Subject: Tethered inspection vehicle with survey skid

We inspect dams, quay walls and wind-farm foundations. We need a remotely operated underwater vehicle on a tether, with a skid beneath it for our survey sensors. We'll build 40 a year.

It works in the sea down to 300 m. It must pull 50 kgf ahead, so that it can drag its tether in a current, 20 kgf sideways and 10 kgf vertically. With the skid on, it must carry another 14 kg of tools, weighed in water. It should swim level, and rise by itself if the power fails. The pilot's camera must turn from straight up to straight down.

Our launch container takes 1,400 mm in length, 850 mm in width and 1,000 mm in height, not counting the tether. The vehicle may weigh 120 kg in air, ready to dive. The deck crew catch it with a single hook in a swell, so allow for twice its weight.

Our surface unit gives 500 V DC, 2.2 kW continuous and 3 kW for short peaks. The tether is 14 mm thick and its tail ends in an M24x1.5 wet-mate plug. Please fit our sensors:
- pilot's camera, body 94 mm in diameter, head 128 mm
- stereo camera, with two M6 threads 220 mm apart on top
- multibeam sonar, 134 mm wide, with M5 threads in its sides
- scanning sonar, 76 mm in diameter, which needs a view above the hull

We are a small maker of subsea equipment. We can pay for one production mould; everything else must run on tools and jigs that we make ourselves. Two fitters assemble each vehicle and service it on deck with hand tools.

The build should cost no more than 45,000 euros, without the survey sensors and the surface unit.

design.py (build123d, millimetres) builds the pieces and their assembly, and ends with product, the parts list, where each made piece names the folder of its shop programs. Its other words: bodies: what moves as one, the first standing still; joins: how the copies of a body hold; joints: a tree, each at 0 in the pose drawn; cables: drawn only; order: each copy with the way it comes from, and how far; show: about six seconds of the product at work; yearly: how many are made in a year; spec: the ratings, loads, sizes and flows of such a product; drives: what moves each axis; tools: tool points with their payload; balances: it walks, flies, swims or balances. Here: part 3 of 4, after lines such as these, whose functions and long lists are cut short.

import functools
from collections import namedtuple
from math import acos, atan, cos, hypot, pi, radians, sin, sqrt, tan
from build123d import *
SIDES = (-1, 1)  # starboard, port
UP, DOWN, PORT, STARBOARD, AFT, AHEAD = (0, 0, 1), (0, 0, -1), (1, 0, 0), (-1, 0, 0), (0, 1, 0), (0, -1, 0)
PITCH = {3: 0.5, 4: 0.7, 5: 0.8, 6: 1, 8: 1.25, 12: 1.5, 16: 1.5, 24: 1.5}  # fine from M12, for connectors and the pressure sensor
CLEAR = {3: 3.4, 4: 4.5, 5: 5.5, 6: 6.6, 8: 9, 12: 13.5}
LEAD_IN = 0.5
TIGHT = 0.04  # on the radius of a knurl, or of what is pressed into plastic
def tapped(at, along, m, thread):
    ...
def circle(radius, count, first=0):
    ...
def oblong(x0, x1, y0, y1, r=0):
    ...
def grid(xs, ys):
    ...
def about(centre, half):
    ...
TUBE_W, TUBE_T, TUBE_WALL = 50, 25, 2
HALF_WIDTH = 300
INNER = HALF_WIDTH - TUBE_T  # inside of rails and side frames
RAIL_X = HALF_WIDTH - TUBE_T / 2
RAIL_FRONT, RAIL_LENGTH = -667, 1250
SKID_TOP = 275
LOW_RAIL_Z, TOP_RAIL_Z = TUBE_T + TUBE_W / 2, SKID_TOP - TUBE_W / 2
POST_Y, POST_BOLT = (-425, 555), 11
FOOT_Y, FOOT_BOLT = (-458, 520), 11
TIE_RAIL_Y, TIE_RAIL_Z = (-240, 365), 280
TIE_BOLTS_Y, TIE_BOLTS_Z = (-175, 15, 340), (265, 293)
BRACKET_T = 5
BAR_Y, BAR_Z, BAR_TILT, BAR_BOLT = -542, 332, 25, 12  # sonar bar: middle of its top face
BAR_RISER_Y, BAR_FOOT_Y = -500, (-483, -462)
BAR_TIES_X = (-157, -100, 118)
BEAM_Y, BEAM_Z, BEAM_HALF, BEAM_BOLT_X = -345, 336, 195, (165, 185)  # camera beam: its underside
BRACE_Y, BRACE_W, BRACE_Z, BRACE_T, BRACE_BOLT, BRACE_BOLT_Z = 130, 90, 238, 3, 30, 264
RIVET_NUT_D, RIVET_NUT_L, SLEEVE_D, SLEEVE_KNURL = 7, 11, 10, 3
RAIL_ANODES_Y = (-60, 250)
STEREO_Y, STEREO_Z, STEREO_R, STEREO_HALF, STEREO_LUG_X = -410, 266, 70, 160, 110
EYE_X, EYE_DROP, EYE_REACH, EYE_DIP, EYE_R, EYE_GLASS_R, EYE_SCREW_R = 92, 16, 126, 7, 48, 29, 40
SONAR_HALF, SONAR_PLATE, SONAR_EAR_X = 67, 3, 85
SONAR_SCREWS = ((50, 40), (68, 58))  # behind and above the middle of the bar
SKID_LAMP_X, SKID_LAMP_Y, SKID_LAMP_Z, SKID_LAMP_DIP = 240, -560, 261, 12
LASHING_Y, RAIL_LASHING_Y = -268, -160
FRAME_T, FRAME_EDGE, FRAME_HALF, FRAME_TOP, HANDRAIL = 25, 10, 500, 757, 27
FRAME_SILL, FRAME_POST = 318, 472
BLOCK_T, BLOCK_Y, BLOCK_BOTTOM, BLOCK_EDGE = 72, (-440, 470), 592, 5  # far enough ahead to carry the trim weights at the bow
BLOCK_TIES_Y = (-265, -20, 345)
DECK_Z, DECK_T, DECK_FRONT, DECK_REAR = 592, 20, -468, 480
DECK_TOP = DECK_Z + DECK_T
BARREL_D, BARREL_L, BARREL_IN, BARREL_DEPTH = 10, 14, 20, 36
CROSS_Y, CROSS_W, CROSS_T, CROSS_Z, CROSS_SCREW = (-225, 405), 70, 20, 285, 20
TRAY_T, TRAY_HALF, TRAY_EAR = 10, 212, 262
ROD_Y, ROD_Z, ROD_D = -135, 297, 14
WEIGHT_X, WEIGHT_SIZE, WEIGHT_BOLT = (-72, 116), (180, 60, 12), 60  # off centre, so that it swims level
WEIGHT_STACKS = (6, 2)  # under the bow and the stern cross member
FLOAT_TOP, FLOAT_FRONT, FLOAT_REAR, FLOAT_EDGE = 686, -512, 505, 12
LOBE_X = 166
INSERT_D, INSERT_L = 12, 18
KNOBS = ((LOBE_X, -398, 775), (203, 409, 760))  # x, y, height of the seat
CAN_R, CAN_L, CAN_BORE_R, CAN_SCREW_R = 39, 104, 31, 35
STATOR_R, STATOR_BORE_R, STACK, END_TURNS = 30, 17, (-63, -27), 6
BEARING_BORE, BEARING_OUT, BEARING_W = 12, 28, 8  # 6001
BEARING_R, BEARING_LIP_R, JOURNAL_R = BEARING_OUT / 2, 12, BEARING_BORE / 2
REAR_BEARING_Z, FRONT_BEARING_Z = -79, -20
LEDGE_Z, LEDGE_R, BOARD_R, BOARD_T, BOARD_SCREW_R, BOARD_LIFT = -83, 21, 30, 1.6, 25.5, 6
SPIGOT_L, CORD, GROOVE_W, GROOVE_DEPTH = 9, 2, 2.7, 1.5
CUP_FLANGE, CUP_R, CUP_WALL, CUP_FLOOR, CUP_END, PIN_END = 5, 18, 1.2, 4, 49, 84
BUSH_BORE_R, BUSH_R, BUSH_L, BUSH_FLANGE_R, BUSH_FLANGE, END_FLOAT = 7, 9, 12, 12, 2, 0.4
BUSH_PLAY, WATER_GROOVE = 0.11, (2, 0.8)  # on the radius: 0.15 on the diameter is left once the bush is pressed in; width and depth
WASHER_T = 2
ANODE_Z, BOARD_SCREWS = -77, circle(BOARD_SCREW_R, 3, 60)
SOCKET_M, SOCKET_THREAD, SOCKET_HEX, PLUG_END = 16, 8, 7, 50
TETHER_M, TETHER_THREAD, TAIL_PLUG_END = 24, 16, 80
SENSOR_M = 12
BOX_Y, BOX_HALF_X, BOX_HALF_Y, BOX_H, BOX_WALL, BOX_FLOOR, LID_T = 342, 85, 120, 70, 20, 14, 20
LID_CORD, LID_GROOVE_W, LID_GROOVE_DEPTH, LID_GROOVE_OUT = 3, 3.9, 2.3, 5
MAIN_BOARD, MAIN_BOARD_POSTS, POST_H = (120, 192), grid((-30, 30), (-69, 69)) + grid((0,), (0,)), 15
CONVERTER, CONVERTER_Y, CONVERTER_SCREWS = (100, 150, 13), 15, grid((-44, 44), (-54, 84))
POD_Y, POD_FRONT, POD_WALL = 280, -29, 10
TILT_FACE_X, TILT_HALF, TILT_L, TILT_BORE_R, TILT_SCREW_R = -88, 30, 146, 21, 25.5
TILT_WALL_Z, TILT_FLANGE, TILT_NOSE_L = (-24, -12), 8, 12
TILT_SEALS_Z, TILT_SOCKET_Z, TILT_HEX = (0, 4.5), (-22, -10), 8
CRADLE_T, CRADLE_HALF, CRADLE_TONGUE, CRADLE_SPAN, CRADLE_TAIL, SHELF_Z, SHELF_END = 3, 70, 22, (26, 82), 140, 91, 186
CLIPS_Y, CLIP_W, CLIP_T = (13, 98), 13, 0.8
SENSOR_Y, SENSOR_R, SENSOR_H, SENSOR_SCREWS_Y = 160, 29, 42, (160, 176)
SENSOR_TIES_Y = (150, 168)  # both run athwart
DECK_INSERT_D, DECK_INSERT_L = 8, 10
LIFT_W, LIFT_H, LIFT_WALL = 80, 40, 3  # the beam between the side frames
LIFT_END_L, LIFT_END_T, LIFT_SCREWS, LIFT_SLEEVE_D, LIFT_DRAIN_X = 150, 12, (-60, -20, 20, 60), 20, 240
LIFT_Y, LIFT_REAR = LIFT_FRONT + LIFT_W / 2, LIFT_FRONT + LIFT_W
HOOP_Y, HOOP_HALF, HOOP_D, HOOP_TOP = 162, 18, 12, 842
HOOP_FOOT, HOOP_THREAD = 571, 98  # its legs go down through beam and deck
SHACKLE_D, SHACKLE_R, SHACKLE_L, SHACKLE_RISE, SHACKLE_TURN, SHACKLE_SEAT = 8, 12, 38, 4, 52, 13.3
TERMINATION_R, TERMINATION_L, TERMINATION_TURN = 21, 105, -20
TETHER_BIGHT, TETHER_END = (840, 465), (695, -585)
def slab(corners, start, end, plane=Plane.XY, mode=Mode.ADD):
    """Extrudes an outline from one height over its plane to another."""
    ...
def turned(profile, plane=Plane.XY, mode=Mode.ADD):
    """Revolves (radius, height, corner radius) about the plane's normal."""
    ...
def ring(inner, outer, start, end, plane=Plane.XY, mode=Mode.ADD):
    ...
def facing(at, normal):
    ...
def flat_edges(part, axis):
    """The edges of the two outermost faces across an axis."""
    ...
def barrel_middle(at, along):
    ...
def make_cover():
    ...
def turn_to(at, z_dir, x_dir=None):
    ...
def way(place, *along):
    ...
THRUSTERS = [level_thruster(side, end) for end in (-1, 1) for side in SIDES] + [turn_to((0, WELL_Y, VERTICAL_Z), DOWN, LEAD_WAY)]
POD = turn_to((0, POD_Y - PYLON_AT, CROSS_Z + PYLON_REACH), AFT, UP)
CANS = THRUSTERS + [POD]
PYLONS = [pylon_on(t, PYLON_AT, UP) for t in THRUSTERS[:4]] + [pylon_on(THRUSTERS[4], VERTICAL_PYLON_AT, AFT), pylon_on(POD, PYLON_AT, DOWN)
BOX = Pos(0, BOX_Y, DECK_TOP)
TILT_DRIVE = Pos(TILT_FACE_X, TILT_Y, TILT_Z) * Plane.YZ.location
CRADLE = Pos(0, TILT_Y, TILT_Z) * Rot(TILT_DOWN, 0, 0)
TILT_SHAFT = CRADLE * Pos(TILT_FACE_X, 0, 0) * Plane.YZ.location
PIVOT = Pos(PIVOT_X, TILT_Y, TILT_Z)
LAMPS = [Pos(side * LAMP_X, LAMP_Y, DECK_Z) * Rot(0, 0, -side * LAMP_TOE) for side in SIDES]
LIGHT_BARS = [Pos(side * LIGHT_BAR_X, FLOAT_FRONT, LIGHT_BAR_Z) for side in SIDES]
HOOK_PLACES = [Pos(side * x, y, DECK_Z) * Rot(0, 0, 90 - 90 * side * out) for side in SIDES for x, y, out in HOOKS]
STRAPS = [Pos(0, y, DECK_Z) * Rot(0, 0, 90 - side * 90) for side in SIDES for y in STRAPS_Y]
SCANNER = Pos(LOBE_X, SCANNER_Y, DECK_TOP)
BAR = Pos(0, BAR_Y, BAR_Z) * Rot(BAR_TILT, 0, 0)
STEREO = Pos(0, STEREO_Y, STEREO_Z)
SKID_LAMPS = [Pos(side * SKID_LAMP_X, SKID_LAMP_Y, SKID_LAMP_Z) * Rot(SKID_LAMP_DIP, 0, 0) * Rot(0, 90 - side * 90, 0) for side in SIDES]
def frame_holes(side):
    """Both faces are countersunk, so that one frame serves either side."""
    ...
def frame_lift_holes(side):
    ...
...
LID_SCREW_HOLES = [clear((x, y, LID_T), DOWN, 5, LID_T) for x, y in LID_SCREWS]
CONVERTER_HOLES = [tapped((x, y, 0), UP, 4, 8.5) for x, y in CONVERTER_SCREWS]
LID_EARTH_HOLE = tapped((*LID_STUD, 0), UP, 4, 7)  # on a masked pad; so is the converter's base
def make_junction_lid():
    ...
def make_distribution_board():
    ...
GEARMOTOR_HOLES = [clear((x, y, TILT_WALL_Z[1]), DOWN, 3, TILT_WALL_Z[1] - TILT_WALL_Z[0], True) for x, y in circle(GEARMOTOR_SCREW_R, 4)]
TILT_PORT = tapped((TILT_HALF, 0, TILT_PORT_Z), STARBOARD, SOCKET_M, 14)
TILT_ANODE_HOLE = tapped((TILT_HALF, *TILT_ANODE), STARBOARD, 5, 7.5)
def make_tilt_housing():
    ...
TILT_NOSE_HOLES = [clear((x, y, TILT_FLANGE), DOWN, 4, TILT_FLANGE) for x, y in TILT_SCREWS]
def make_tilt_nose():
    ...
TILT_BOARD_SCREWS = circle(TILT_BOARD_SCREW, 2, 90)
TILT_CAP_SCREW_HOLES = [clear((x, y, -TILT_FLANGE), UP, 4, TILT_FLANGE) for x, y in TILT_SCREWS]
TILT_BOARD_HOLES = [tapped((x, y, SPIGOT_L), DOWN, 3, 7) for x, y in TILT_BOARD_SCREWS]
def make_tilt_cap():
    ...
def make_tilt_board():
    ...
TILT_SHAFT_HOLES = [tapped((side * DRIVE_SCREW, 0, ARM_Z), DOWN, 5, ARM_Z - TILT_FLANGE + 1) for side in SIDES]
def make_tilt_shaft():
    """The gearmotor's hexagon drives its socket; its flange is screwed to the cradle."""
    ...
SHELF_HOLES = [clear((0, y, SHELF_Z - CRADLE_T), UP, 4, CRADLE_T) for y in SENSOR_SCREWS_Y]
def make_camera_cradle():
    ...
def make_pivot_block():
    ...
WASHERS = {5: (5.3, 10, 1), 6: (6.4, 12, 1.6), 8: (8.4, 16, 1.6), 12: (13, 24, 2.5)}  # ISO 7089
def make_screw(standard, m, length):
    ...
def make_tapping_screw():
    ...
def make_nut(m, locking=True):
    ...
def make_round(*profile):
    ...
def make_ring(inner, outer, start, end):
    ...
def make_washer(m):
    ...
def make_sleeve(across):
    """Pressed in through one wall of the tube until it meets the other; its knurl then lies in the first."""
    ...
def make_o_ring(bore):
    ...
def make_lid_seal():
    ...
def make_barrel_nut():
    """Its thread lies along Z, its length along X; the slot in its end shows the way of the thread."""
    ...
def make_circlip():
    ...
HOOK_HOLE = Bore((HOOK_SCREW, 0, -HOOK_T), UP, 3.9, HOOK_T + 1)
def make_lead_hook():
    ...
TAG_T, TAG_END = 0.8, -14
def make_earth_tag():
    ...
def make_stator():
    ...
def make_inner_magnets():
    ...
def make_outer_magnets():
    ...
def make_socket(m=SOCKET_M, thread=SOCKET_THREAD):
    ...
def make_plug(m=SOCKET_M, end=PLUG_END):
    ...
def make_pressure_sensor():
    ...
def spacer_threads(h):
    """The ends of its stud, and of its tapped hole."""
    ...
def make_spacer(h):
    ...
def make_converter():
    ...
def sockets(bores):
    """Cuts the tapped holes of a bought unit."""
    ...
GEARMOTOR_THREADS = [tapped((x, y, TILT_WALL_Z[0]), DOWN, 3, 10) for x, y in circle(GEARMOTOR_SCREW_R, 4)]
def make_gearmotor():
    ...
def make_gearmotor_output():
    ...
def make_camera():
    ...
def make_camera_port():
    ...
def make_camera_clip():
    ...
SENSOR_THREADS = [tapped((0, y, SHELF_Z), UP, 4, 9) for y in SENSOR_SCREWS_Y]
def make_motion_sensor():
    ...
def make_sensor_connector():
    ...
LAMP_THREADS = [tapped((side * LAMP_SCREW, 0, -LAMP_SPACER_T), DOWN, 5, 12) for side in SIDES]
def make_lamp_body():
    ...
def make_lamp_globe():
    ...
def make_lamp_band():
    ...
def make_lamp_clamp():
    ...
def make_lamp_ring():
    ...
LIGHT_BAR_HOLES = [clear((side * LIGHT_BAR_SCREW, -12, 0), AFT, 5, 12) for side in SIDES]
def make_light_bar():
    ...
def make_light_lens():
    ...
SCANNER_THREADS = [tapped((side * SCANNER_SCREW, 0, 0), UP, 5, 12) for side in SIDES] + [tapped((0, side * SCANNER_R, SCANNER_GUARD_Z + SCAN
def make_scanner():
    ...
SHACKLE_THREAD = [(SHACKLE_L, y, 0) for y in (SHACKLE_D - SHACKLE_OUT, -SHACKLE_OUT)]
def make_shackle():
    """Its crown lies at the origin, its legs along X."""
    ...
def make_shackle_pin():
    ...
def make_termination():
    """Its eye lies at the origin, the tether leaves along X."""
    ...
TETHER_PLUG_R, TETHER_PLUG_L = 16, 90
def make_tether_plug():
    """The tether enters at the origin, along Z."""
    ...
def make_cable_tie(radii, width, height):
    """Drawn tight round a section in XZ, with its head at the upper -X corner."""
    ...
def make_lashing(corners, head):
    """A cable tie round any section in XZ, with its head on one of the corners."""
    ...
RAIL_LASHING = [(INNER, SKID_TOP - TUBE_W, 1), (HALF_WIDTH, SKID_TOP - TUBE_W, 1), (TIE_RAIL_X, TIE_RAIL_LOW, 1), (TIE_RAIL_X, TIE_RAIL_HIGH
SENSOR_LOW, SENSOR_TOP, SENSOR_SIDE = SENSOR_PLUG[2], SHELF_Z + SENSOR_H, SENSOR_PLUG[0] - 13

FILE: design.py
SENSOR_TIE = [(SENSOR_SIDE, SENSOR_LOW, 0.1), (3 - SENSOR_R, SENSOR_LOW, 0.1), (CRADLE_TONGUE, SHELF_Z - CRADLE_T, 0.1), (SENSOR_R, SHELF_Z, 3), (SENSOR_R, SENSOR_TOP, 8), (7 - SENSOR_R, SENSOR_TOP, 8), (SENSOR_SIDE, SENSOR_LOW + 46, 0.1)]

EYES = [Plane((side * EYE_X, 0, -EYE_DROP), x_dir=PORT, z_dir=(0, -cos(radians(EYE_DIP)), -sin(radians(EYE_DIP)))) for side in SIDES]
EYE_THREADS = [tapped(tuple(eye.from_local_coords((x, y, EYE_REACH))), tuple(-eye.z_dir), 4, 10) for eye in EYES for x, y in circle(EYE_SCREW_R, 6)]
LUG_THREADS = [tapped((side * STEREO_LUG_X, BEAM_Y - STEREO_Y, BEAM_Z - STEREO_Z), DOWN, 6, 14) for side in SIDES]
STEREO_END, GLAND_L = STEREO_HALF + 18, 12
STEREO_GLANDS = [(side * (STEREO_END + GLAND_L), y, z) for side, y, z in ((-1, -15, 25), (1, -15, 25), (-1, 15, -15))]  # two lamp leads and the supply


def make_stereo_camera():
    half = [(0, STEREO_END), (STEREO_R - 22, STEREO_END, 5), (STEREO_R - 22, STEREO_HALF), (STEREO_R, STEREO_HALF, 14)]
    with BuildPart() as camera:
        turned(half + [(r, -z, *corner) for r, z, *corner in half[::-1]], Plane.YZ)
        for eye in EYES:
            turned([(0, 0), (EYE_R - 9, 0), (EYE_R - 9, EYE_REACH - 13), (EYE_R, EYE_REACH - 13, 2), (EYE_R, EYE_REACH, 2), (EYE_GLASS_R + 2, EYE_REACH), (EYE_GLASS_R, EYE_REACH - 3), (EYE_GLASS_R, EYE_REACH - 11), (0, EYE_REACH - 11)], eye)
        for lug in LUG_THREADS:
            ring(0, 12, 0, BEAM_Z - STEREO_Z, facing(lug.at, DOWN))
        for at in STEREO_GLANDS:
            turned([(0, 0), (6, 0), (8, 6), (8, GLAND_L), (0, GLAND_L)], facing(at, (-at[0], 0, 0)))
        sockets(EYE_THREADS + LUG_THREADS)
    return camera.part


SONAR_Z, SONAR_HEAD_Z, SONAR_NECK = (8, 73), (16, 63), 38
SONAR_THREADS = [tapped((side * SONAR_HALF, y, z), (-side, 0, 0), 5, 11) for side in SIDES for y, z in SONAR_SCREWS]
SONAR_TOP_THREADS = [tapped((side * 41, -4, SONAR_Z[1]), DOWN, 4, 9.5) for side in SIDES]
SONAR_FRONT = [(-SONAR_HALF + 2, SONAR_NECK), (-SONAR_HALF + 2, -34, 10), (0, -62, 130), (SONAR_HALF - 2, -34, 10), (SONAR_HALF - 2, SONAR_NECK)]
SONAR_SLOT = (oblong(-54, 54, -70, -32), SONAR_HEAD_Z[0] + 10, SONAR_HEAD_Z[1] - 12)
SONAR_PLUG = (40, 96, 44)


def make_sonar_body():
    with BuildPart() as body:
        slab(oblong(SONAR_NECK, 78, SONAR_Z[0], SONAR_Z[1] + 8, 3), -SONAR_HALF, SONAR_HALF, Plane.YZ)
        for span in zip(SONAR_Z, SONAR_HEAD_Z):
            slab([(-60, SONAR_NECK + 5), (-60, -36, 58), (60, -36, 58), (60, SONAR_NECK + 5)], *sorted(span))
        ring(0, 8, 0, 20, facing(SONAR_PLUG, AHEAD))
        sockets(SONAR_THREADS + SONAR_TOP_THREADS)
    return body.part


def make_sonar_head():
    with BuildPart() as head:
        slab(SONAR_FRONT, *SONAR_HEAD_Z)
        fillet(flat_edges(head, Axis.Z).filter_by_position(Axis.Y, -70, SONAR_NECK - 1), 4)
        slab(*SONAR_SLOT, mode=Mode.SUBTRACT)
    return head.part


def make_sonar_window():
    with BuildPart() as window:
        slab(SONAR_FRONT, *SONAR_HEAD_Z)
        slab(*SONAR_SLOT, mode=Mode.INTERSECT)
    return window.part


SKID_LAMP_FACE, SKID_LAMP_BACK = 48, 30
SKID_LAMP_GLAND = (0, SKID_LAMP_BACK + GLAND_L, 0)
SKID_LAMP_THREADS = [tapped((INNER - SKID_LAMP_X, 0, 0), STARBOARD, 6, 13)]


def make_skid_lamp():
    with BuildPart() as lamp:
        turned([(0, -SKID_LAMP_BACK), (21, -SKID_LAMP_BACK, 5), (21, 24), (26, 28), (26, SKID_LAMP_FACE, 2), (20, SKID_LAMP_FACE), (20, SKID_LAMP_FACE - 6), (0, SKID_LAMP_FACE - 6)], Plane.XZ)
        ring(0, 8, 0, INNER - SKID_LAMP_X, Plane.YZ)
        ring(0, 6, 0, GLAND_L, facing(SKID_LAMP_GLAND, AHEAD))
        sockets(SKID_LAMP_THREADS)
    return lamp.part


def make_skid_lamp_lens():
    with BuildPart() as lens:
        ring(0, 20, SKID_LAMP_FACE - 6, SKID_LAMP_FACE - 2, Plane.XZ)
    return lens.part


def make_bush():
    """Three grooves lead water along its bore and out over its flange."""
    r, end, (width, depth) = BUSH_BORE_R, BUSH_L - BUSH_FLANGE, WATER_GROOVE
    groove = [(r - 1, -BUSH_FLANGE), (BUSH_FLANGE_R + 1, -BUSH_FLANGE), (BUSH_FLANGE_R + 1, depth - BUSH_FLANGE), (r + depth, depth - BUSH_FLANGE), (r + depth, end), (r - 1, end)]
    with BuildPart() as bush:
        turned([(r, -BUSH_FLANGE), (BUSH_FLANGE_R, -BUSH_FLANGE), (BUSH_FLANGE_R, 0), (BUSH_R + TIGHT, 0), (BUSH_R + TIGHT, end - LEAD_IN), (BUSH_R - 0.3, end), (r, end)])
        for turn in BLADE_TURNS:
            slab(groove, -width / 2, width / 2, Plane.XZ.rotated((0, 0, turn)), Mode.SUBTRACT)
    return bush.part


def make_insert():
    return make_ring(2.5, INSERT_D / 2 - 0.05, -INSERT_L, 0)


def make_anode(d=16, h=12):
    return make_round((0, -6), (2.5, -6), (2.5, 0), (d / 2, 0), (d / 2, h, 3), (0, h))


# ---- The place of every copy


def seats(bores, *places, out=0):
    """Where a screw's head bears on each hole, with its shank down the hole."""
    return [place * turn_to(Vector(b.at) - Vector(b.along) * out, -Vector(b.along)) for place in places or [Location()] for b in bores]


def behind(bolts, grip):
    return [bolt * Pos(0, 0, -grip) * Rot(180, 0, 0) for bolt in bolts]


def within(places, *inner):
    return [place * at for place in places for at in inner]


def barrels(edges, *places):
    return [place * turn_to(barrel_middle(at, along), -Vector(along), UP) for place in places for at, along in edges]


def along_ship(x, y, z):
    return turn_to((x, y, z), AFT, STARBOARD)


def athwart(half, y, z):
    return turn_to((-half, y, z), PORT, UP)


def through_rails(x, spots):
    return [turn_to((side * x, y, z), (side, 0, 0)) for side in SIDES for y, z in spots]


ORIGIN = [Location()]
DECK_AT = Pos(0, 0, DECK_Z)
FLOAT_AT = Pos(0, 0, DECK_TOP)
TRAY_AT = Pos(0, 0, CROSS_Z - TRAY_T)
FRAMES = [Pos(side * RAIL_X, 0, 0) for side in SIDES]
CROSS_MEMBERS = [Pos(0, y, CROSS_Z) for y in CROSS_Y]
CAPS = within(CANS, Pos(0, 0, -CAN_L))
BOARDS = within(CANS, Pos(0, 0, LEDGE_Z - BOARD_LIFT) * Rot(180, 0, 0))
LID = BOX * Pos(0, 0, BOX_H)
MAIN_BOARD_AT = BOX * Pos(0, 0, BOX_FLOOR + POST_H)
TILT_CAP_AT = TILT_DRIVE * Pos(0, 0, -TILT_L)
TILT_BOARD_AT = TILT_CAP_AT * Pos(0, 0, SPIGOT_L + BOARD_LIFT)
SOCKETS = seats([CAP_PORT], *CAPS) + seats([TILT_PORT], TILT_DRIVE) + seats(PORT_HOLES, BOX)
TETHER_SOCKET = seats([TETHER_PORT], BOX)[0]
EARTH_SEATS = seats(EARTH_HOLES, BOX) + seats([LID_EARTH_HOLE], LID)
EARTH_TAGS = [turn_to(seat.position, way(seat, *UP), along) for seat, along in zip(EARTH_SEATS, (PORT, STARBOARD, PORT))]
BEARINGS = within(THRUSTERS, Pos(0, 0, REAR_BEARING_Z), Pos(0, 0, FRONT_BEARING_Z)) + [TILT_DRIVE * Pos(0, 0, -TILT_NOSE_L)]
SCANNER_GUARD = SCANNER * Pos(0, 0, SCANNER_GUARD_Z)
SHACKLES = [
    Pos(0, HOOP_Y, HOOP_TOP) * Rot(0, 0, SHACKLE_TURN) * Rot(0, -SHACKLE_RISE, 0) * Rot(90, 0, 0) * Pos(-SHACKLE_SEAT, 0, 0),
    Pos(HOOP_HALF, HOOP_Y, HOOP_TOP - 38) * Rot(0, 0, -8) * Pos(-(SHACKLE_D + HOOP_D) / 2 - 0.1, 0, 0),
]
TERMINATION = SHACKLES[0] * Pos(SHACKLE_L, 0, 0) * Rot(0, TERMINATION_TURN, 0)
TETHER_PLUG = turn_to((*TETHER_END, TETHER_PLUG_R), Vector(TETHER_END) - Vector(TETHER_BIGHT))
BAR_BRACKETS = [Pos(side * RAIL_X, 0, 0) for side in SIDES]
BEAM_BRACKETS = [Pos(0, BEAM_Y, 0) * Rot(0, 0, 90 - side * 90) for side in SIDES]
BRACE_AT = Pos(0, BRACE_Y, 0)
FRAME_SEATS = [seats(frame_holes(side), frame) for side, frame in zip(SIDES, FRAMES)]
BLOCKS = [Pos(side * BLOCK_X, 0, BLOCK_BOTTOM) for side in SIDES]
RAIL_ANODES = [turn_to((side * INNER, y, BRACE_BOLT_Z), (-side, 0, 0)) for side in SIDES for y in RAIL_ANODES_Y]


def on_board(screws):
    return [Pos(x, y, BOARD_T) for x, y in screws]


# All are of A4-70; those in tapped holes and barrel nuts have a nylon locking patch
SCREWS = {  # standard, thread, length, seats
    "Frame screw": ("ISO10642", 6, 55, [s for side in FRAME_SEATS for s in side[:-2]]),
    "Rod screw": ("ISO10642", 6, 40, [side[-2] for side in FRAME_SEATS]),
    "Float screw": ("ISO10642", 5, 40, [side[-1] for side in FRAME_SEATS]),
    "Pylon screw": ("ISO10642", 6, 30, seats(PYLON_DECK_HOLES, DECK_AT)),
    "Web screw": ("ISO4762", 6, 16, seats(LIFT_WEB_HOLES)),
    "Pod screw": ("ISO4762", 6, 25, seats(POD_TRAY_HOLES, TRAY_AT)),
    "Clamp screw": ("ISO4762", 5, 20, seats(CLAMP_HOLES, *PYLONS)),
    "Lamp screw": ("ISO10642", 5, 16, seats(LAMP_SPACER_HOLES, *LAMPS)),
    "Lamp tab screw": ("ISO7380", 5, 16, seats(LAMP_TAB_HOLES, *LAMPS)),
    "Block screw": ("ISO7380", 5, 12, seats(STRAP_HOLES[1:], *STRAPS)),
    "Pillar screw": ("ISO4762", 8, 40, seats(PILLAR_DECK_HOLES, DECK_AT)),
    "Lift screw": ("ISO10642", 8, 40, [s for side, frame in zip(SIDES, FRAMES) for s in seats(frame_lift_holes(side), frame)]),
    "Box screw": ("ISO4762", 6, 35, seats(BOX_DECK_HOLES, DECK_AT)),
    "Deck screw": ("ISO4762", 5, 30, seats(TILT_DECK_HOLES + SCANNER_DECK_HOLES, DECK_AT)),
    "Pivot screw": ("ISO4762", 5, 35, seats(PIVOT_DECK_HOLES, DECK_AT)),
    "Tray bolt": ("ISO7380", 6, 45, seats(CROSS_BOLT_HOLES, *CROSS_MEMBERS)),
    "Weight bolt": ("ISO4762", 6, 120, seats(CROSS_WEIGHT_HOLES, CROSS_MEMBERS[0])),
    "Stern weight bolt": ("ISO4762", 6, 65, seats(CROSS_WEIGHT_HOLES, CROSS_MEMBERS[1])),
    "Cap screw": ("ISO4762", 4, 16, seats(CAP_SCREW_HOLES, *CAPS)),
    "Nozzle screw": ("ISO4762", 4, 20, seats(NOZZLE_SCREW_HOLES, *THRUSTERS)),
    "Pin screw": ("ISO7380", 6, 20, within(THRUSTERS, Pos(0, 0, GUARD_SEAT))),
    "Board screw": ("ISO7380", 3, 6, within(BOARDS, *on_board(BOARD_SCREWS)) + within([TILT_BOARD_AT], *on_board(TILT_BOARD_SCREWS)) + within([MAIN_BOARD_AT], *on_board(MAIN_BOARD_POSTS))),
    "Earth screw": ("ISO7380", 4, 6, within(EARTH_SEATS, Pos(0, 0, TAG_T))),
    "Lid screw": ("ISO4762", 5, 30, seats(LID_SCREW_HOLES, LID)),
    "Converter screw": ("ISO4762", 4, 20, seats(CONVERTER_HOLES, LID, out=CONVERTER[2])),
    "Tilt cover screw": ("ISO4762", 4, 16, seats(TILT_NOSE_HOLES, TILT_DRIVE) + seats(TILT_CAP_SCREW_HOLES, TILT_CAP_AT)),
    "Gearmotor screw": ("ISO10642", 3, 20, seats(GEARMOTOR_HOLES, TILT_DRIVE)),

    "Cradle screw": ("ISO7380", 5, 10, seats(TILT_SHAFT_HOLES, TILT_SHAFT, out=CRADLE_T)),
    "Sensor screw": ("ISO7380", 4, 10, seats(SHELF_HOLES, CRADLE)),
    "Scanner guard screw": ("ISO7380", 4, 12, seats(SCANNER_GUARD_HOLES, SCANNER_GUARD)),
    "Light bar screw": ("ISO4762", 5, 25, seats(LIGHT_BAR_HOLES, *LIGHT_BARS)),
    "Lobe screw": ("ISO4762", 5, 12, seats(LOBE_HOLES, FLOAT_AT)),
    "Post bolt": ("ISO4017", 6, 60, through_rails(HALF_WIDTH, [(y, z + up) for z in (LOW_RAIL_Z, TOP_RAIL_Z) for y, up in POST_BOLTS])),
    "Tie bolt": ("ISO4017", 6, 60, through_rails(HALF_WIDTH + TUBE_T, grid(TIE_BOLTS_Y, TIE_BOLTS_Z))),
    "Foot bolt": ("ISO4762", 6, 65, [turn_to((side * RAIL_X, y, TUBE_T - TUBE_WALL), DOWN) for side in SIDES for y in FOOT_BOLTS_Y]),
    "Bracket bolt": ("ISO7380", 6, 65, [Pos(side * RAIL_X, y, SKID_TOP + BRACKET_T) for side in SIDES for y in BAR_FOOT_Y + BEAM_FEET_Y]),
    "Bar bolt": ("ISO7380", 6, 40, [BAR * Pos(side * RAIL_X, y, 0) for side in SIDES for y in about(0, BAR_BOLT)] + [Pos(side * x, BEAM_Y, BEAM_Z + TUBE_T) for side in SIDES for x in BEAM_BOLT_X]),
    "Ear bolt": ("ISO7380", 6, 40, seats(SONAR_EAR_HOLES, BAR)),
    "Stereo screw": ("ISO7380", 6, 35, seats(LUG_THREADS, STEREO, out=TUBE_T)),
    "Skid lamp screw": ("ISO7380", 6, 35, through_rails(HALF_WIDTH, [(SKID_LAMP_Y, SKID_LAMP_Z)])),
    "Brace screw": ("ISO7380", 5, 12, seats(BRACE_HOLES, BRACE_AT)),
    "Cheek screw": ("ISO7380", 5, 12, seats(SONAR_CHEEK_HOLES, BAR)),
    "Port screw": ("ISO7380", 4, 8, seats(EYE_THREADS, STEREO) + seats(SONAR_TOP_THREADS, BAR)),
}
LOCK_NUTS = {  # the bolt, and what lies between its head and its nut
    "Tray nut": ("Tray bolt", CROSS_T + TRAY_T),
    "Weight nut": ("Weight bolt", CROSS_T + TRAY_T + WEIGHT_STACKS[0] * WEIGHT_SIZE[2]),
    "Stern weight nut": ("Stern weight bolt", CROSS_T + TRAY_T + WEIGHT_STACKS[1] * WEIGHT_SIZE[2]),
    "Post nut": ("Post bolt", 2 * TUBE_T),
    "Tie nut": ("Tie bolt", 2 * TUBE_T),
    "Foot nut": ("Foot bolt", TUBE_WALL + TUBE_W),
    "Bracket nut": ("Bracket bolt", BRACKET_T + TUBE_W),
    "Bar nut": ("Bar bolt", TUBE_T + BRACKET_T),
    "Ear nut": ("Ear bolt", SONAR_PLATE + TUBE_T),
}
BLOCK_TIE = (BLOCK_T + FRAME_T, HANDRAIL)
LASHING = (TUBE_T, FRAME_SILL - SKID_TOP + TUBE_W)

PLACES = {
    "Deck": [DECK_AT],
    "Side frame": FRAMES,
    "Cross member": CROSS_MEMBERS,
    "Ballast tray": [TRAY_AT],
    "Tie rod": [Pos(0, ROD_Y, ROD_Z)],
    "Trim weight": [TRAY_AT * Pos(x, y, -(k + 1) * WEIGHT_SIZE[2]) for y, stack in zip(CROSS_Y, WEIGHT_STACKS) for k in range(stack) for x in WEIGHT_X],
    "Barrel nut": barrels(DECK_EDGES, DECK_AT) + barrels(CROSS_EDGES, *CROSS_MEMBERS),
    **dict.fromkeys(("Lift beam", "Lift bracket", "Lift plate"), ORIGIN),
    "Lift beam end": [Pos(0, LIFT_Y, DECK_TOP + LIFT_H / 2) * Rot(0, 0, 90 - side * 90) * Pos(INNER - LIFT_END_T / 2, 0, 0) for side in SIDES],
    "Lift hoop": [Pos(0, HOOP_Y, HOOP_FOOT)],
    "Lift sleeve": seats(LIFT_SLEEVE_HOLES),
    "Jam nut": seats(LIFT_SLEEVE_HOLES),
    "Hoop nut": behind(seats(LIFT_SLEEVE_HOLES), LIFT_H + DECK_T),
    "Lead hook": HOOK_PLACES,
    "Hook screw": seats([HOOK_HOLE], *HOOK_PLACES),
    "Shackle": SHACKLES,
    "Shackle pin": SHACKLES,
    "Tether termination": [TERMINATION],
    "Tether plug": [TETHER_PLUG],
    "Float": [FLOAT_AT],
    "Top float": [Pos(side * LOBE_X, 0, FLOAT_TOP) for side in SIDES],
    "Transom": [Pos(0, FLOAT_REAR, FLOAT_TOP)],
    "Float insert": seats(INSERT_HOLES, FLOAT_AT),
    "Bow pillar": [Pos(side * KNOBS[0][0], KNOBS[0][1], DECK_TOP) for side in SIDES],
    "Stern pillar": [Pos(side * KNOBS[1][0], KNOBS[1][1], DECK_TOP) for side in SIDES],
    "Cover": ORIGIN,
    "Cover knob": [Pos(side * x, y, z) for x, y, z in KNOBS for side in SIDES],
    "Side block": BLOCKS,
    "Block insert": seats(BLOCK_INSERT_HOLES, *BLOCKS),
    "Block strap": STRAPS,
    "Strap screw": seats(STRAP_HOLES[:1], *STRAPS),
    "Block tie": [Pos(side * (INNER + BLOCK_TIE[0] / 2), y, FRAME_TOP - HANDRAIL / 2) * Rot(0, 0, 90 + side * 90) for side in SIDES for y in BLOCK_TIES_Y],
    **dict.fromkeys(("Thruster housing", "Stator", "Rotor", "Motor shaft", "Bearing carrier", "Inner magnet ring", "Barrier cup", "Pin sleeve", "Outer magnet ring", "Propeller", "Nozzle", "Nozzle spider", "Propeller guard"), THRUSTERS),
    "Bearing inner ring": BEARINGS,
    "Bearing outer ring": BEARINGS,
    "Propeller bush": within(THRUSTERS, Pos(0, 0, HUB_Z[0]), Pos(0, 0, HUB_Z[1]) * Rot(180, 0, 0)),
    "Thrust washer": within(THRUSTERS, Pos(0, 0, PIN_END)),
    "Guard screw": seats(GUARD_HOLES, *THRUSTERS),
    "Spider screw": seats(ARM_HOLES, *THRUSTERS),
    "Driver board": BOARDS[:5],
    "End cap": CAPS,
    "Can O-ring": within(CAPS, Pos(0, 0, SPIGOT_L / 2)) + within(THRUSTERS, Pos(0, 0, -SPIGOT_L / 2)),
    "Anode": seats([ANODE_HOLE], *CANS) + seats([BOX_ANODE_HOLE], BOX) + seats([TILT_ANODE_HOLE], TILT_DRIVE) + seats([LIFT_ANODE_HOLE]) + seats([PYLON_ANODE_HOLE], *PYLONS),
    "Pylon": PYLONS,
    "Pylon cap": PYLONS,
    "Socket": SOCKETS,
    "Plug": SOCKETS,
    **dict.fromkeys(("Tether socket", "Tail plug"), [TETHER_SOCKET]),
    "Pod can": [POD],
    "Navigation board": BOARDS[5:],
    "Pressure sensor": [POD * Pos(0, 0, POD_FRONT)],
    "Junction box": [BOX],
    "Junction lid": [LID],
    "Lid O-ring": [LID * Pos(0, 0, -LID_GROOVE_DEPTH / 2)],
    "Converter": [LID],
    "Earth tag": EARTH_TAGS,
    "Board spacer": seats(POST_HOLES, BOX),
    "Short spacer": seats(LEDGE_HOLES, *CANS) + seats(TILT_BOARD_HOLES, TILT_CAP_AT),
    "Distribution board": [MAIN_BOARD_AT],
    **dict.fromkeys(("Tilt housing", "Tilt nose", "Gearmotor"), [TILT_DRIVE]),
    "Tilt cap": [TILT_CAP_AT],
    "Tilt board": [TILT_BOARD_AT],
    "Tilt O-ring": [TILT_DRIVE * Pos(0, 0, -SPIGOT_L / 2), TILT_CAP_AT * Pos(0, 0, SPIGOT_L / 2)],
    **dict.fromkeys(("Tilt shaft", "Gearmotor output"), [TILT_SHAFT]),
    "Shaft O-ring": [TILT_SHAFT * Pos(0, 0, z) for z in TILT_SEALS_Z],
    "Circlip": [TILT_SHAFT * Pos(0, 0, -TILT_NOSE_L - 1)],
    **dict.fromkeys(("Camera cradle", "Camera", "Camera port", "Motion sensor", "Sensor connector"), [CRADLE]),
    "Camera clip": [CRADLE * Pos(0, y, 0) for y in CLIPS_Y],
    "Sensor tie": [CRADLE * Pos(0, y, 0) for y in SENSOR_TIES_Y],
    "Pivot block": [PIVOT],
    **dict.fromkeys(("Lamp spacer", "Lamp body", "Lamp globe", "Lamp band", "Lamp clamp", "Lamp ring"), LAMPS),
    "Deck insert": seats(LAMP_DECK_HOLES, DECK_AT),
    **dict.fromkeys(("Light bar", "Light lens"), LIGHT_BARS),
    "Scanning sonar": [SCANNER],
    "Scanner guard": [SCANNER_GUARD],
    "Low rail": [along_ship(side * RAIL_X, RAIL_FRONT, LOW_RAIL_Z) for side in SIDES],
    "Top rail": [along_ship(side * RAIL_X, RAIL_FRONT, TOP_RAIL_Z) for side in SIDES],
    "Tie rail": [along_ship(side * (RAIL_X + TUBE_T), TIE_RAIL_Y[0], TIE_RAIL_Z) for side in SIDES],
    "Post": [Pos(side * (RAIL_X - TUBE_T), y, TUBE_T) for side in SIDES for y in POST_Y],
    "Foot": [athwart(HALF_WIDTH, y, TUBE_T / 2) for y in FOOT_Y],
    "Sonar bar": [BAR * athwart(HALF_WIDTH, 0, -TUBE_T / 2)],
    "Camera beam": [athwart(BEAM_HALF, BEAM_Y, BEAM_Z + TUBE_T / 2)],
    "Bar bracket": BAR_BRACKETS,
    "Beam bracket": BEAM_BRACKETS,
    "Skid brace": [BRACE_AT],
    "Rivet nut": seats(BRACE_HOLES, BRACE_AT, out=-BRACE_T) + RAIL_ANODES,
    "Rail anode": RAIL_ANODES,
    **dict.fromkeys(("Sonar bracket", "Sonar body", "Sonar head", "Sonar window"), [BAR]),
    "Stereo camera": [STEREO],
    "Stereo port": [STEREO * eye.location * Pos(0, 0, EYE_REACH - 11) for eye in EYES],
    **dict.fromkeys(("Skid lamp", "Skid lamp lens"), SKID_LAMPS),
    "Bar tie": [BAR * Pos(x, 0, -TUBE_T / 2) * Rot(0, 0, 90) for x in BAR_TIES_X],
    "Lashing": [Pos(side * RAIL_X, LASHING_Y, FRAME_SILL - LASHING[1] / 2) * Rot(0, 0, 90 + side * 90) for side in SIDES],
    "Rail lashing": [Pos(0, RAIL_LASHING_Y, 0) * Rot(0, 0, 90 - side * 90) for side in SIDES],
    **{name: screw[3] for name, screw in SCREWS.items()},
    **{name: behind(SCREWS[bolt][3], grip) for name, (bolt, grip) in LOCK_NUTS.items()},
}

# Heads and nuts that would bear on plastic stand on washers
THREAD_OF = {**{name: screw[1] for name, screw in SCREWS.items()}, **{name: SCREWS[bolt][1] for name, (bolt, _) in LOCK_NUTS.items()}, "Hoop nut": HOOP_D}
ON_WASHERS = ("Hoop nut", "Box screw", "Deck screw", "Pivot screw", "Pillar screw", "Pod screw", "Pin screw", "Tray bolt", "Tray nut", "Weight bolt", "Stern weight bolt", "Tie nut", "Lobe screw")
for name in ON_WASHERS:
    PLACES[f"{name} washer"] = PLACES[name]
    PLACES[name] = within(PLACES[name], Pos(0, 0, WASHERS[THREAD_OF[name]][2]))

# A sleeve round each bolt keeps the tube from being crushed
TUBES = {"Low rail": LOW_RAIL, "Top rail": TOP_RAIL, "Tie rail": TIE_RAIL, "Post": POST, "Sonar bar": SONAR_BAR, "Camera beam": CAMERA_BEAM}
SLEEVES_IN = {}
for sleeve, across in (("Short sleeve", TUBE_T), ("Long sleeve", TUBE_W)):
    PLACES[sleeve] = []
    for name, (_, holes) in TUBES.items():
        for k, tube in enumerate(PLACES[name]):
            for place in seats([b for b in holes if (b.d, b.depth) == (CLEAR[6], across + 1)], tube):
                PLACES[sleeve].append(place)
                SLEEVES_IN.setdefault((name, k), {}).setdefault(sleeve, []).append(len(PLACES[sleeve]) - 1)


def copies(name, piece):
    return [place * piece for place in PLACES[name]]


def screws(name):
    return copies(name, make_screw(*SCREWS[name][:3]))


def nuts(name):
    return copies(name, make_nut(THREAD_OF[name]))


def washers(name):
    return copies(f"{name} washer", make_washer(THREAD_OF[name]))


if __name__ == "__main__":
    assembly = Compound(children=[
        *copies("Deck", make_deck()),  # Deck
        *copies("Side frame", make_side_frame()),  # Side frame
        *copies("Cross member", make_cross_member()),  # Cross member
        *copies("Ballast tray", make_ballast_tray()),  # Ballast tray
        *copies("Tie rod", make_tie_rod()),  # Tie rod
        *copies("Trim weight", make_trim_weight()),  # Trim weight
        *copies("Barrel nut", make_barrel_nut()),  # Barrel nut
        *copies("Lift beam", make_lift_beam()),  # Lift beam
        *copies("Lift beam end", make_lift_beam_end()),  # Lift beam end
        *copies("Lift bracket", make_lift_bracket()),  # Lift bracket
        *copies("Lift plate", make_lift_plate()),  # Lift plate
        *copies("Lift hoop", make_lift_hoop()),  # Lift hoop
        *copies("Lift sleeve", make_lift_sleeve()),  # Lift sleeve
        *copies("Jam nut", make_nut(HOOP_D, False)),  # Jam nut
        *copies("Hoop nut", make_nut(HOOP_D)),  # Hoop nut
        *copies("Lead hook", make_lead_hook()),  # Lead hook
        *copies("Hook screw", make_tapping_screw()),  # Hook screw
        *copies("Shackle", make_shackle()),  # Shackle
        *copies("Shackle pin", make_shackle_pin()),  # Shackle pin
        *copies("Tether termination", make_termination()),  # Tether termination
        *copies("Tether plug", make_tether_plug()),  # Tether plug
        *copies("Float", make_float()),  # Float
        *copies("Top float", make_top_float()),  # Top float
        *copies("Transom", make_transom()),  # Transom
        *copies("Float insert", make_insert()),  # Float insert
        *copies("Bow pillar", make_bow_pillar()),  # Bow pillar
        *copies("Stern pillar", make_stern_pillar()),  # Stern pillar
        *copies("Cover", make_cover()),  # Cover
        *copies("Cover knob", make_cover_knob()),  # Cover knob
        *copies("Side block", make_side_block()),  # Side block
        *copies("Block insert", make_insert()),  # Block insert
        *copies("Block strap", make_block_strap()),  # Block strap
        *copies("Strap screw", make_tapping_screw()),  # Strap screw
        *copies("Block tie", make_cable_tie((0.5, FRAME_EDGE, FRAME_EDGE, BLOCK_EDGE), *BLOCK_TIE)),  # Block tie
        *copies("Thruster housing", make_thruster_housing()),  # Thruster housing
        *copies("Stator", make_stator()),  # Stator
        *copies("Rotor", make_ring(ROTOR_SEAT_R, STATOR_BORE_R - 0.5, *STACK)),  # Rotor
        *copies("Motor shaft", make_motor_shaft()),  # Motor shaft
        *copies("Bearing carrier", make_bearing_carrier()),  # Bearing carrier
        *copies("Inner magnet ring", make_inner_magnets()),  # Inner magnet ring
        *copies("Barrier cup", make_barrier_cup()),  # Barrier cup
        *copies("Pin sleeve", make_pin_sleeve()),  # Pin sleeve
        *copies("Outer magnet ring", make_outer_magnets()),  # Outer magnet ring
        *copies("Propeller", make_propeller()),  # Propeller
        *copies("Nozzle", make_nozzle()),  # Nozzle
        *copies("Nozzle spider", make_nozzle_spider()),  # Nozzle spider
        *copies("Propeller guard", make_propeller_guard()),  # Propeller guard
        *copies("Bearing inner ring", make_ring(JOURNAL_R, 8.55, 0, BEARING_W)),  # Bearing inner ring
        *copies("Bearing outer ring", make_ring(8.8, BEARING_R, 0, BEARING_W)),  # Bearing outer ring
        *copies("Propeller bush", make_bush()),  # Propeller bush
        *copies("Thrust washer", make_ring(3.3, BUSH_FLANGE_R, 0, WASHER_T)),  # Thrust washer
        *copies("Guard screw", make_tapping_screw()),  # Guard screw
        *copies("Spider screw", make_tapping_screw()),  # Spider screw
        *copies("Driver board", make_driver_board()),  # Driver board
        *copies("End cap", make_end_cap()),  # End cap
        *copies("Can O-ring", make_o_ring(58.5)),  # Can O-ring
        *copies("Anode", make_anode()),  # Anode
        *copies("Pylon", make_pylon()),  # Pylon
        *copies("Pylon cap", make_pylon_cap()),  # Pylon cap
        *copies("Socket", make_socket()),  # Socket
        *copies("Plug", make_plug()),  # Plug
        *copies("Tether socket", make_socket(TETHER_M, TETHER_THREAD)),  # Tether socket
        *copies("Tail plug", make_plug(TETHER_M, TAIL_PLUG_END)),  # Tail plug
        *copies("Pod can", make_pod_can()),  # Pod can
        *copies("Navigation board", make_navigation_board()),  # Navigation board
        *copies("Pressure sensor", make_pressure_sensor()),  # Pressure sensor
        *copies("Junction box", make_junction_box()),  # Junction box
        *copies("Junction lid", make_junction_lid()),  # Junction lid
        *copies("Lid O-ring", make_lid_seal()),  # Lid O-ring
        *copies("Converter", make_converter()),  # Converter
        *copies("Earth tag", make_earth_tag()),  # Earth tag
        *copies("Board spacer", make_spacer(POST_H)),  # Board spacer
        *copies("Short spacer", make_spacer(BOARD_LIFT)),  # Short spacer
        *copies("Distribution board", make_distribution_board()),  # Distribution board
        *copies("Tilt housing", make_tilt_housing()),  # Tilt housing
        *copies("Tilt nose", make_tilt_nose()),  # Tilt nose
        *copies("Gearmotor", make_gearmotor()),  # Gearmotor
        *copies("Tilt cap", make_tilt_cap()),  # Tilt cap
        *copies("Tilt board", make_tilt_board()),  # Tilt board
        *copies("Tilt O-ring", make_o_ring(38.5)),  # Tilt O-ring
        *copies("Tilt shaft", make_tilt_shaft()),  # Tilt shaft
        *copies("Gearmotor output", make_gearmotor_output()),  # Gearmotor output
        *copies("Shaft O-ring", make_o_ring(12.5)),  # Shaft O-ring
        *copies("Circlip", make_circlip()),  # Circlip
        *copies("Camera cradle", make_camera_cradle()),  # Camera cradle
        *copies("Camera", make_camera()),  # Camera
        *copies("Camera port", make_camera_port()),  # Camera port
        *copies("Motion sensor", make_motion_sensor()),  # Motion sensor
        *copies("Sensor connector", make_sensor_connector()),  # Sensor connector
        *copies("Camera clip", make_camera_clip()),  # Camera clip
        *copies("Sensor tie", make_lashing(SENSOR_TIE, 4)),  # Sensor tie
        *copies("Pivot block", make_pivot_block()),  # Pivot block
        *copies("Lamp spacer", make_lamp_spacer()),  # Lamp spacer
        *copies("Deck insert", make_ring(2.5, DECK_INSERT_D / 2, -DECK_INSERT_L, 0)),  # Deck insert
        *copies("Lamp body", make_lamp_body()),  # Lamp body
        *copies("Lamp globe", make_lamp_globe()),  # Lamp globe
        *copies("Lamp band", make_lamp_band()),  # Lamp band
        *copies("Lamp clamp", make_lamp_clamp()),  # Lamp clamp
        *copies("Lamp ring", make_lamp_ring()),  # Lamp ring
        *copies("Light bar", make_light_bar()),  # Light bar
        *copies("Light lens", make_light_lens()),  # Light lens
        *copies("Scanning sonar", make_scanner()),  # Scanning sonar
        *copies("Scanner guard", make_scanner_guard()),  # Scanner guard
        *copies("Low rail", make_low_rail()),  # Low rail
        *copies("Top rail", make_top_rail()),  # Top rail
        *copies("Tie rail", make_tie_rail()),  # Tie rail
        *copies("Post", make_post()),  # Post
        *copies("Foot", make_foot()),  # Foot
        *copies("Sonar bar", make_sonar_bar()),  # Sonar bar
        *copies("Camera beam", make_camera_beam()),  # Camera beam
        *copies("Bar bracket", make_bar_bracket()),  # Bar bracket
        *copies("Beam bracket", make_beam_bracket()),  # Beam bracket
        *copies("Skid brace", make_skid_brace()),  # Skid brace
        *copies("Rivet nut", make_ring(2.5, RIVET_NUT_D / 2, -RIVET_NUT_L, 0)),  # Rivet nut
        *copies("Rail anode", make_anode(30, 15)),  # Rail anode
        *copies("Sonar bracket", make_sonar_bracket()),  # Sonar bracket
        *copies("Sonar body", make_sonar_body()),  # Sonar body
        *copies("Sonar head", make_sonar_head()),  # Sonar head
        *copies("Sonar window", make_sonar_window()),  # Sonar window
        *copies("Stereo camera", make_stereo_camera()),  # Stereo camera
        *copies("Stereo port", make_ring(0, EYE_GLASS_R, 0, 6)),  # Stereo port
        *copies("Skid lamp", make_skid_lamp()),  # Skid lamp
        *copies("Skid lamp lens", make_skid_lamp_lens()),  # Skid lamp lens
        *copies("Bar tie", make_cable_tie((1, 1, 1, 1), TUBE_W, TUBE_T)),  # Bar tie
        *copies("Lashing", make_cable_tie((1, 1, FRAME_EDGE, FRAME_EDGE), *LASHING)),  # Lashing
        *copies("Rail lashing", make_lashing(RAIL_LASHING, 3)),  # Rail lashing
        *screws("Frame screw"),  # Frame screw
        *screws("Rod screw"),  # Rod screw
        *screws("Float screw"),  # Float screw
        *screws("Pylon screw"),  # Pylon screw
        *screws("Web screw"),  # Web screw
        *screws("Pod screw"),  # Pod screw
        *screws("Clamp screw"),  # Clamp screw
        *screws("Lamp screw"),  # Lamp screw
        *screws("Lamp tab screw"),  # Lamp tab screw
        *screws("Block screw"),  # Block screw
        *screws("Pillar screw"),  # Pillar screw
        *screws("Lift screw"),  # Lift screw
        *screws("Box screw"),  # Box screw
        *screws("Deck screw"),  # Deck screw
        *screws("Pivot screw"),  # Pivot screw
        *screws("Tray bolt"),  # Tray bolt
        *screws("Weight bolt"),  # Weight bolt
        *screws("Stern weight bolt"),  # Stern weight bolt
        *screws("Cap screw"),  # Cap screw
        *screws("Nozzle screw"),  # Nozzle screw
        *screws("Pin screw"),  # Pin screw
        *screws("Board screw"),  # Board screw
        *screws("Earth screw"),  # Earth screw
        *screws("Lid screw"),  # Lid screw
        *screws("Converter screw"),  # Converter screw
        *screws("Tilt cover screw"),  # Tilt cover screw
        *screws("Gearmotor screw"),  # Gearmotor screw
        *screws("Cradle screw"),  # Cradle screw
        *screws("Sensor screw"),  # Sensor screw
        *screws("Scanner guard screw"),  # Scanner guard screw
        *screws("Light bar screw"),  # Light bar screw
        *screws("Lobe screw"),  # Lobe screw
        *screws("Post bolt"),  # Post bolt
        *screws("Tie bolt"),  # Tie bolt
        *screws("Foot bolt"),  # Foot bolt
        *screws("Bracket bolt"),  # Bracket bolt
        *screws("Bar bolt"),  # Bar bolt
        *screws("Ear bolt"),  # Ear bolt
        *screws("Stereo screw"),  # Stereo screw
        *screws("Skid lamp screw"),  # Skid lamp screw
        *screws("Brace screw"),  # Brace screw
        *screws("Cheek screw"),  # Cheek screw
        *screws("Port screw"),  # Port screw
        *nuts("Tray nut"),  # Tray nut
        *nuts("Weight nut"),  # Weight nut
        *nuts("Stern weight nut"),  # Stern weight nut
        *nuts("Post nut"),  # Post nut
        *nuts("Tie nut"),  # Tie nut
        *nuts("Foot nut"),  # Foot nut
        *nuts("Bracket nut"),  # Bracket nut
        *nuts("Bar nut"),  # Bar nut
        *nuts("Ear nut"),  # Ear nut
        *washers("Hoop nut"),  # Hoop nut washer
        *washers("Box screw"),  # Box screw washer
        *washers("Deck screw"),  # Deck screw washer
        *washers("Pivot screw"),  # Pivot screw washer
        *washers("Pillar screw"),  # Pillar screw washer
        *washers("Pod screw"),  # Pod screw washer
        *washers("Pin screw"),  # Pin screw washer
        *washers("Tray bolt"),  # Tray bolt washer
        *washers("Tray nut"),  # Tray nut washer
        *washers("Weight bolt"),  # Weight bolt washer
        *washers("Stern weight bolt"),  # Stern weight bolt washer
        *washers("Tie nut"),  # Tie nut washer
        *washers("Lobe screw"),  # Lobe screw washer
        *copies("Short sleeve", make_sleeve(TUBE_T)),  # Short sleeve
        *copies("Long sleeve", make_sleeve(TUBE_W)),  # Long sleeve
    ])

# ---- The product


def names(name, which=None):
    """The copies of a piece: all, or those with these indices."""
    return [f"{name}-{k + 1}" for k in (range(len(PLACES[name])) if which is None else which)]


def nth(name, k, each=1):
    return names(name, range(k * each, (k + 1) * each))


def made(material, finish, *pieces, **more):
    return {name: {"folder": name.lower().replace(" ", "_"), "material": material, "finish": finish, **more} for name in pieces}


def bought(what, finish, material, grams=None, threads=(), **more):
    return {"bought": what, "finish": finish, "material": material, **({"grams": grams} if grams else {}), **({"threads": threads} if threads else {}), **more}


def thread(male, d, start, end):
    return {"male": male, "d": d, "pitch": PITCH[d], "from": start, "to": end}


def threads(bores):
    return [thread(False, b.d, b.at, tuple(Vector(b.at) + Vector(b.along) * b.thread)) for b in bores if b.thread]


ALUMINIUM, STAINLESS = "aluminium 6061-T6", "stainless steel 316"
BLACK, NATURAL, ANODISED = "black plastic", "#e4dfc8 plastic", "black anodised"
LAMP = "subsea halogen lamp 48 V 75 W with guard ring"
LIGHT_BAR = "subsea LED light bar 48 V 35 W"
CAMERA = "subsea colour camera with scaling lasers 48 V 12 W, 91 degrees"
SENSOR = "potted motion sensor 48 V 1 W with connector block"
MULTIBEAM = "multibeam imaging sonar 720 kHz 48 V 20 W"
STEREO_CAMERA = "subsea stereo camera 48 V 45 W with two lamp outputs"
SKID_LAMP = "subsea LED lamp 48 V 15 W"
MOTOR = "frameless brushless motor 60 mm 48 V 300 W with Hall sensors"
COUPLING = "permanent-magnet coupling 32 / 52 x 32 mm, N48, inner and potted outer ring, 8 poles, slips at 4.2 N m"
GEARMOTOR = "geared DC servo motor 36 mm 24 V 20 W, 5 rpm, 8 N m, 8 mm hexagon shaft, with potentiometer"
CONNECTOR = "wet-mate connector M16x1.5 300 V 20 A, 4 contacts, keyed, with face O-ring and moulded plug"
TETHER_CONNECTOR = "wet-mate connector M24x1.5 1000 V 15 A, 3 power and 11 signal contacts, keyed, with face O-ring and moulded plug"
INSERT = "bonded insert M5 12 x 18"
SHACKLE = "dee shackle 8 mm with screw pin"

PIECES = {
    **made("PP", NATURAL, "Side frame", "Cross member", "Ballast tray"),
    **made("PP", BLACK, "Deck"),
    **made("phenolic laminate", "#2a221c plastic", "Lamp spacer"),
    **made("ASA", "#f0d21e plastic", "Cover"),
    **made("foam", "#c9201c paint", "Float", "Top float", "Transom"),  # rigid PVC buoyancy foam of 250 kg/m3 for 300 m, in a polyurethane coat
    **made("foam", "#cf9114 paint", "Side block"),  # the same
    **made("acetal (POM)", BLACK, "Pivot block"),
    **made("acetal (POM)", BLACK, "Bow pillar", threads=threads(pillar_holes(BOW_PILLAR[1]))),
    **made("acetal (POM)", BLACK, "Stern pillar", threads=threads(pillar_holes(STERN_PILLAR[1]))),
    **made(STAINLESS, "stainless steel", "Cover knob", threads=[thread(True, 8, (0, 0, -2.5), (0, 0, -KNOB_STUD))]),
    **made(STAINLESS, "stainless steel", "Lift hoop", "Trim weight", "Block strap", "Motor shaft", "Pin sleeve", "Tilt shaft"),
    **made("titanium grade 2", "titanium", "Barrier cup"),

    **made(ALUMINIUM, ANODISED, "Thruster housing", "End cap", "Pod can", "Junction box", "Junction lid", "Tilt housing", "Tilt nose", "Tilt cap"),
    **made(ALUMINIUM, ANODISED, "Pylon", "Pylon cap", "Lift beam", "Lift beam end", "Lift sleeve", "Lift plate"),
    **made(ALUMINIUM, "aluminium", "Bearing carrier", "Tie rod"),
    **made("aluminium 6063-T6", "aluminium", "Low rail", "Top rail", "Tie rail", "Post", "Foot", "Sonar bar", "Camera beam"),
    **made("aluminium 5052-H32", "aluminium", "Bar bracket", "Beam bracket", "Skid brace", "Camera cradle"),
    **made("aluminium 5052-H32", ANODISED, "Sonar bracket", "Nozzle spider", "Lift bracket"),
    **made("PBT-GF30", "#d8261c plastic", "Propeller"),
    **made("PP", "#1c1e26 plastic", "Nozzle"),
    **made("PA12", "#1c1e26 plastic", "Propeller guard"),
    **made("PA12", "#ece8dc plastic", "Scanner guard"),
    **made("FR4", "green", "Driver board", "Navigation board", "Tilt board", "Distribution board"),
    "Stator": bought(MOTOR, "copper", "electrical steel M270-35A", 560),
    "Rotor": bought(MOTOR, "blackened steel", "steel C45", 185),
    "Inner magnet ring": bought(COUPLING, "nickel", "steel C45", 170),
    "Outer magnet ring": bought(COUPLING, "stainless steel", STAINLESS, 215),
    "Bearing inner ring": {"bought": "BEARING 6001"},
    "Bearing outer ring": {"bought": "BEARING 6001"},
    "Propeller bush": bought("flanged polymer bush 14 x 18 x 12, water-lubricated, with three grooves", "beige plastic", "acetal (POM)"),
    "Thrust washer": bought("thrust washer 6.6 x 24 x 2", "stainless steel", STAINLESS),
    "Circlip": bought("circlip DIN 471 12 x 1", "blackened steel", "spring steel", flexible=True),
    "Earth tag": bought("crimp ring terminal M4", "brass", "brass C260"),
    "Lead hook": bought("screw-on cable hook 22 x 31", BLACK, "PA6"),
    "Can O-ring": bought("ORING 58.5x2", "black rubber", "rubber NBR"),
    "Tilt O-ring": bought("ORING 38.5x2", "black rubber", "rubber NBR"),
    "Shaft O-ring": bought("ORING 12.5x2", "black rubber", "rubber NBR"),
    "Lid O-ring": bought("O-ring 210 x 3, laid in the box's groove", "black rubber", "rubber NBR"),
    "Anode": bought("zinc anode 16 x 12 with M5 stud", "zinc", "zinc", threads=[thread(True, 5, (0, 0, 0), (0, 0, -6))]),
    "Rail anode": bought("zinc anode 30 x 15 with M5 stud", "zinc", "zinc", threads=[thread(True, 5, (0, 0, 0), (0, 0, -6))]),
    "Socket": bought(CONNECTOR, "stainless steel", STAINLESS, 42, [thread(True, SOCKET_M, (0, 0, 0), (0, 0, -SOCKET_THREAD))]),
    "Plug": bought(CONNECTOR, BLACK, "acetal (POM)", 22),
    "Tether socket": bought(TETHER_CONNECTOR, "stainless steel", STAINLESS, 110, [thread(True, TETHER_M, (0, 0, 0), (0, 0, -TETHER_THREAD))]),
    "Tail plug": bought(TETHER_CONNECTOR, BLACK, "acetal (POM)", 65),
    "Pressure sensor": bought("pressure transducer 40 bar M12x1.5 3.3 V with face O-ring", "stainless steel", STAINLESS, 30, [thread(True, SENSOR_M, (0, 0, 0), (0, 0, -POD_WALL))]),
    "Converter": bought("isolated DC converter module 500 V to 48 V 3200 W", "aluminium", ALUMINIUM, 700),
    **{name: bought(f"hexagon spacer M3 x {h}, male and female", "brass", "brass C360", threads=[thread(male, 3, *ends) for male, ends in zip((True, False), spacer_threads(h))]) for name, h in (("Board spacer", POST_H), ("Short spacer", BOARD_LIFT))},
    "Gearmotor": bought(GEARMOTOR, "zinc steel", "steel C45", 370, threads(GEARMOTOR_THREADS)),
    "Gearmotor output": bought(GEARMOTOR, "steel", "steel C45", 10),
    "Camera": bought(CAMERA, "#b0363f paint", ALUMINIUM, 1650),
    "Camera port": bought(CAMERA, "#4a4440 plastic", "glass", 150),
    "Camera clip": bought("worm-drive hose clip 90 to 110 mm", "stainless steel", STAINLESS, 32, flexible=True),
    "Motion sensor": bought(SENSOR, "#85878a plastic", "ABS", 150, threads(SENSOR_THREADS)),
    "Sensor connector": bought(SENSOR, "aluminium", ALUMINIUM, 80),
    "Lamp body": bought(LAMP, ANODISED, ALUMINIUM, 380, threads(LAMP_THREADS)),
    "Lamp globe": bought(LAMP, "#fff3d6 plastic", "glass", 150),
    "Lamp band": bought(LAMP, "stainless steel", STAINLESS, 20),
    "Lamp clamp": bought(LAMP, "stainless steel", STAINLESS, 10),
    "Lamp ring": bought(LAMP, "#3a2c1e paint", ALUMINIUM, 35),
    "Light bar": bought(LIGHT_BAR, "#3c3c3e paint", ALUMINIUM, 170),
    "Light lens": bought(LIGHT_BAR, "#7a3c55 plastic", "PC", 15),
    "Scanning sonar": bought("scanning sonar head 76 mm 48 V 6 W", "#8c2019 plastic", ALUMINIUM, 1300, threads(SCANNER_THREADS)),
    "Sonar body": bought(MULTIBEAM, "#2b2d31 paint", ALUMINIUM, 900, threads(SONAR_THREADS + SONAR_TOP_THREADS)),
    "Sonar head": bought(MULTIBEAM, "#2348b8 plastic", "PC", 500),
    "Sonar window": bought(MULTIBEAM, BLACK, "PC", 60),
    "Stereo camera": bought(STEREO_CAMERA, "#e8ae0e paint", ALUMINIUM, 5200, threads(EYE_THREADS + LUG_THREADS)),
    "Stereo port": bought(STEREO_CAMERA, "#15181a plastic", "glass", 40),
    "Skid lamp": bought(SKID_LAMP, ANODISED, ALUMINIUM, 210, threads(SKID_LAMP_THREADS)),
    "Skid lamp lens": bought(SKID_LAMP, "#f4f8ec plastic", "glass", 12),
    "Shackle": bought(SHACKLE, "stainless steel", STAINLESS, threads=[thread(False, SHACKLE_D, *SHACKLE_THREAD)]),
    "Shackle pin": bought(SHACKLE, "#b02a2a paint", STAINLESS, threads=[thread(True, SHACKLE_D, *SHACKLE_THREAD)]),
    "Tether termination": bought("potted eye termination for a 14 mm tether", "aluminium", ALUMINIUM, 340),
    "Tether plug": bought("tether plug 500 V 15 A with five data pairs, to the surface supply", BLACK, "acetal (POM)"),
    "Short sleeve": bought(f"press-in spacer 6.4 x 10 x {TUBE_T - TUBE_WALL}, knurled", "aluminium", ALUMINIUM),
    "Long sleeve": bought(f"press-in spacer 6.4 x 10 x {TUBE_W - TUBE_WALL}, knurled", "aluminium", ALUMINIUM),
    "Rivet nut": bought("blind rivet nut M5, flush", "stainless steel", STAINLESS, threads=[thread(False, 5, (0, 0, 0), (0, 0, -RIVET_NUT_L))]),
    "Barrel nut": bought("barrel nut M6 10 x 14, slotted", "stainless steel", STAINLESS, threads=[thread(False, 6, (0, 0, BARREL_D / 2), (0, 0, -BARREL_D / 2))]),
    **dict.fromkeys(("Float insert", "Block insert"), bought(INSERT, "stainless steel", STAINLESS, threads=[thread(False, 5, (0, 0, 0), (0, 0, -INSERT_L))])),
    "Deck insert": bought("self-tapping insert M5 8 x 10", "stainless steel", STAINLESS, threads=[thread(False, 5, (0, 0, 0), (0, 0, -DECK_INSERT_L)), {**thread(True, DECK_INSERT_D, (0, 0, 0), (0, 0, -DECK_INSERT_L)), "pitch": -1}]),
    "Block tie": bought("cable tie 300 x 4.8", BLACK, "PA6", flexible=True),
    **dict.fromkeys(("Lashing", "Rail lashing", "Sensor tie"), bought("cable tie 300 x 4.8, black", BLACK, "PA6", flexible=True)),
    "Bar tie": bought("cable tie 200 x 4.8", BLACK, "PA6", flexible=True),
    **dict.fromkeys(("Guard screw", "Spider screw", "Hook screw", "Strap screw"), bought("TAPPING 3.5x16", "stainless steel", STAINLESS)),
    "Jam nut": bought(f"ISO4032 M{HOOP_D}", "stainless steel", STAINLESS),
    **{name: bought(f"{standard} M{m}x{length}", "stainless steel", STAINLESS) for name, (standard, m, length, _) in SCREWS.items()},
    **{name: bought(f"ISO7040 M{THREAD_OF[name]}", "stainless steel", STAINLESS) for name in (*LOCK_NUTS, "Hoop nut")},
    **{f"{name} washer": bought(f"ISO7089 M{THREAD_OF[name]}", "stainless steel", STAINLESS) for name in ON_WASHERS},
}


# Order of assembly


def put(pieces, towards, travel, then=None):
    if then:
        return [{"put": list(pieces), "path": [[travel * v for v in towards], list(then)]}]
    return [{"put": list(pieces), "from": list(towards), "travel": travel}]


def drive(name, which=None, travel=None):
    """Screws, nuts and plugs come in along their own axes; those that point one way share a step."""
    steps = {}
    for k in range(len(PLACES[name])) if which is None else which:
        steps.setdefault(tuple(round(v, 5) for v in way(PLACES[name][k], *UP)), []).append(f"{name}-{k + 1}")
    first = drive(f"{name} washer", which, travel) if name in ON_WASHERS else []
    return first + [step for towards, pieces in steps.items() for step in put(pieces, towards, travel or (SCREWS[name][2] + 2 if name in SCREWS else 18))]


def bolt(nut, which=None):
    return drive(LOCK_NUTS[nut][0], which) + drive(nut, which)


def span(k, each):
    return range(k * each, (k + 1) * each)


def group(name, first, steps, *way_in):
    return [{"group": name, "steps": [{"put": first}, *steps]}, *put([f"@{name}"], *way_in)]


def wrapped(pieces, how):
    return [{"put": [piece], "in_place": how} for piece in pieces]


def connectors(which):
    return drive("Socket", which) + drive("Plug", which)


def bearing(k, towards, travel):
    return put(nth("Bearing inner ring", k) + nth("Bearing outer ring", k), towards, travel)
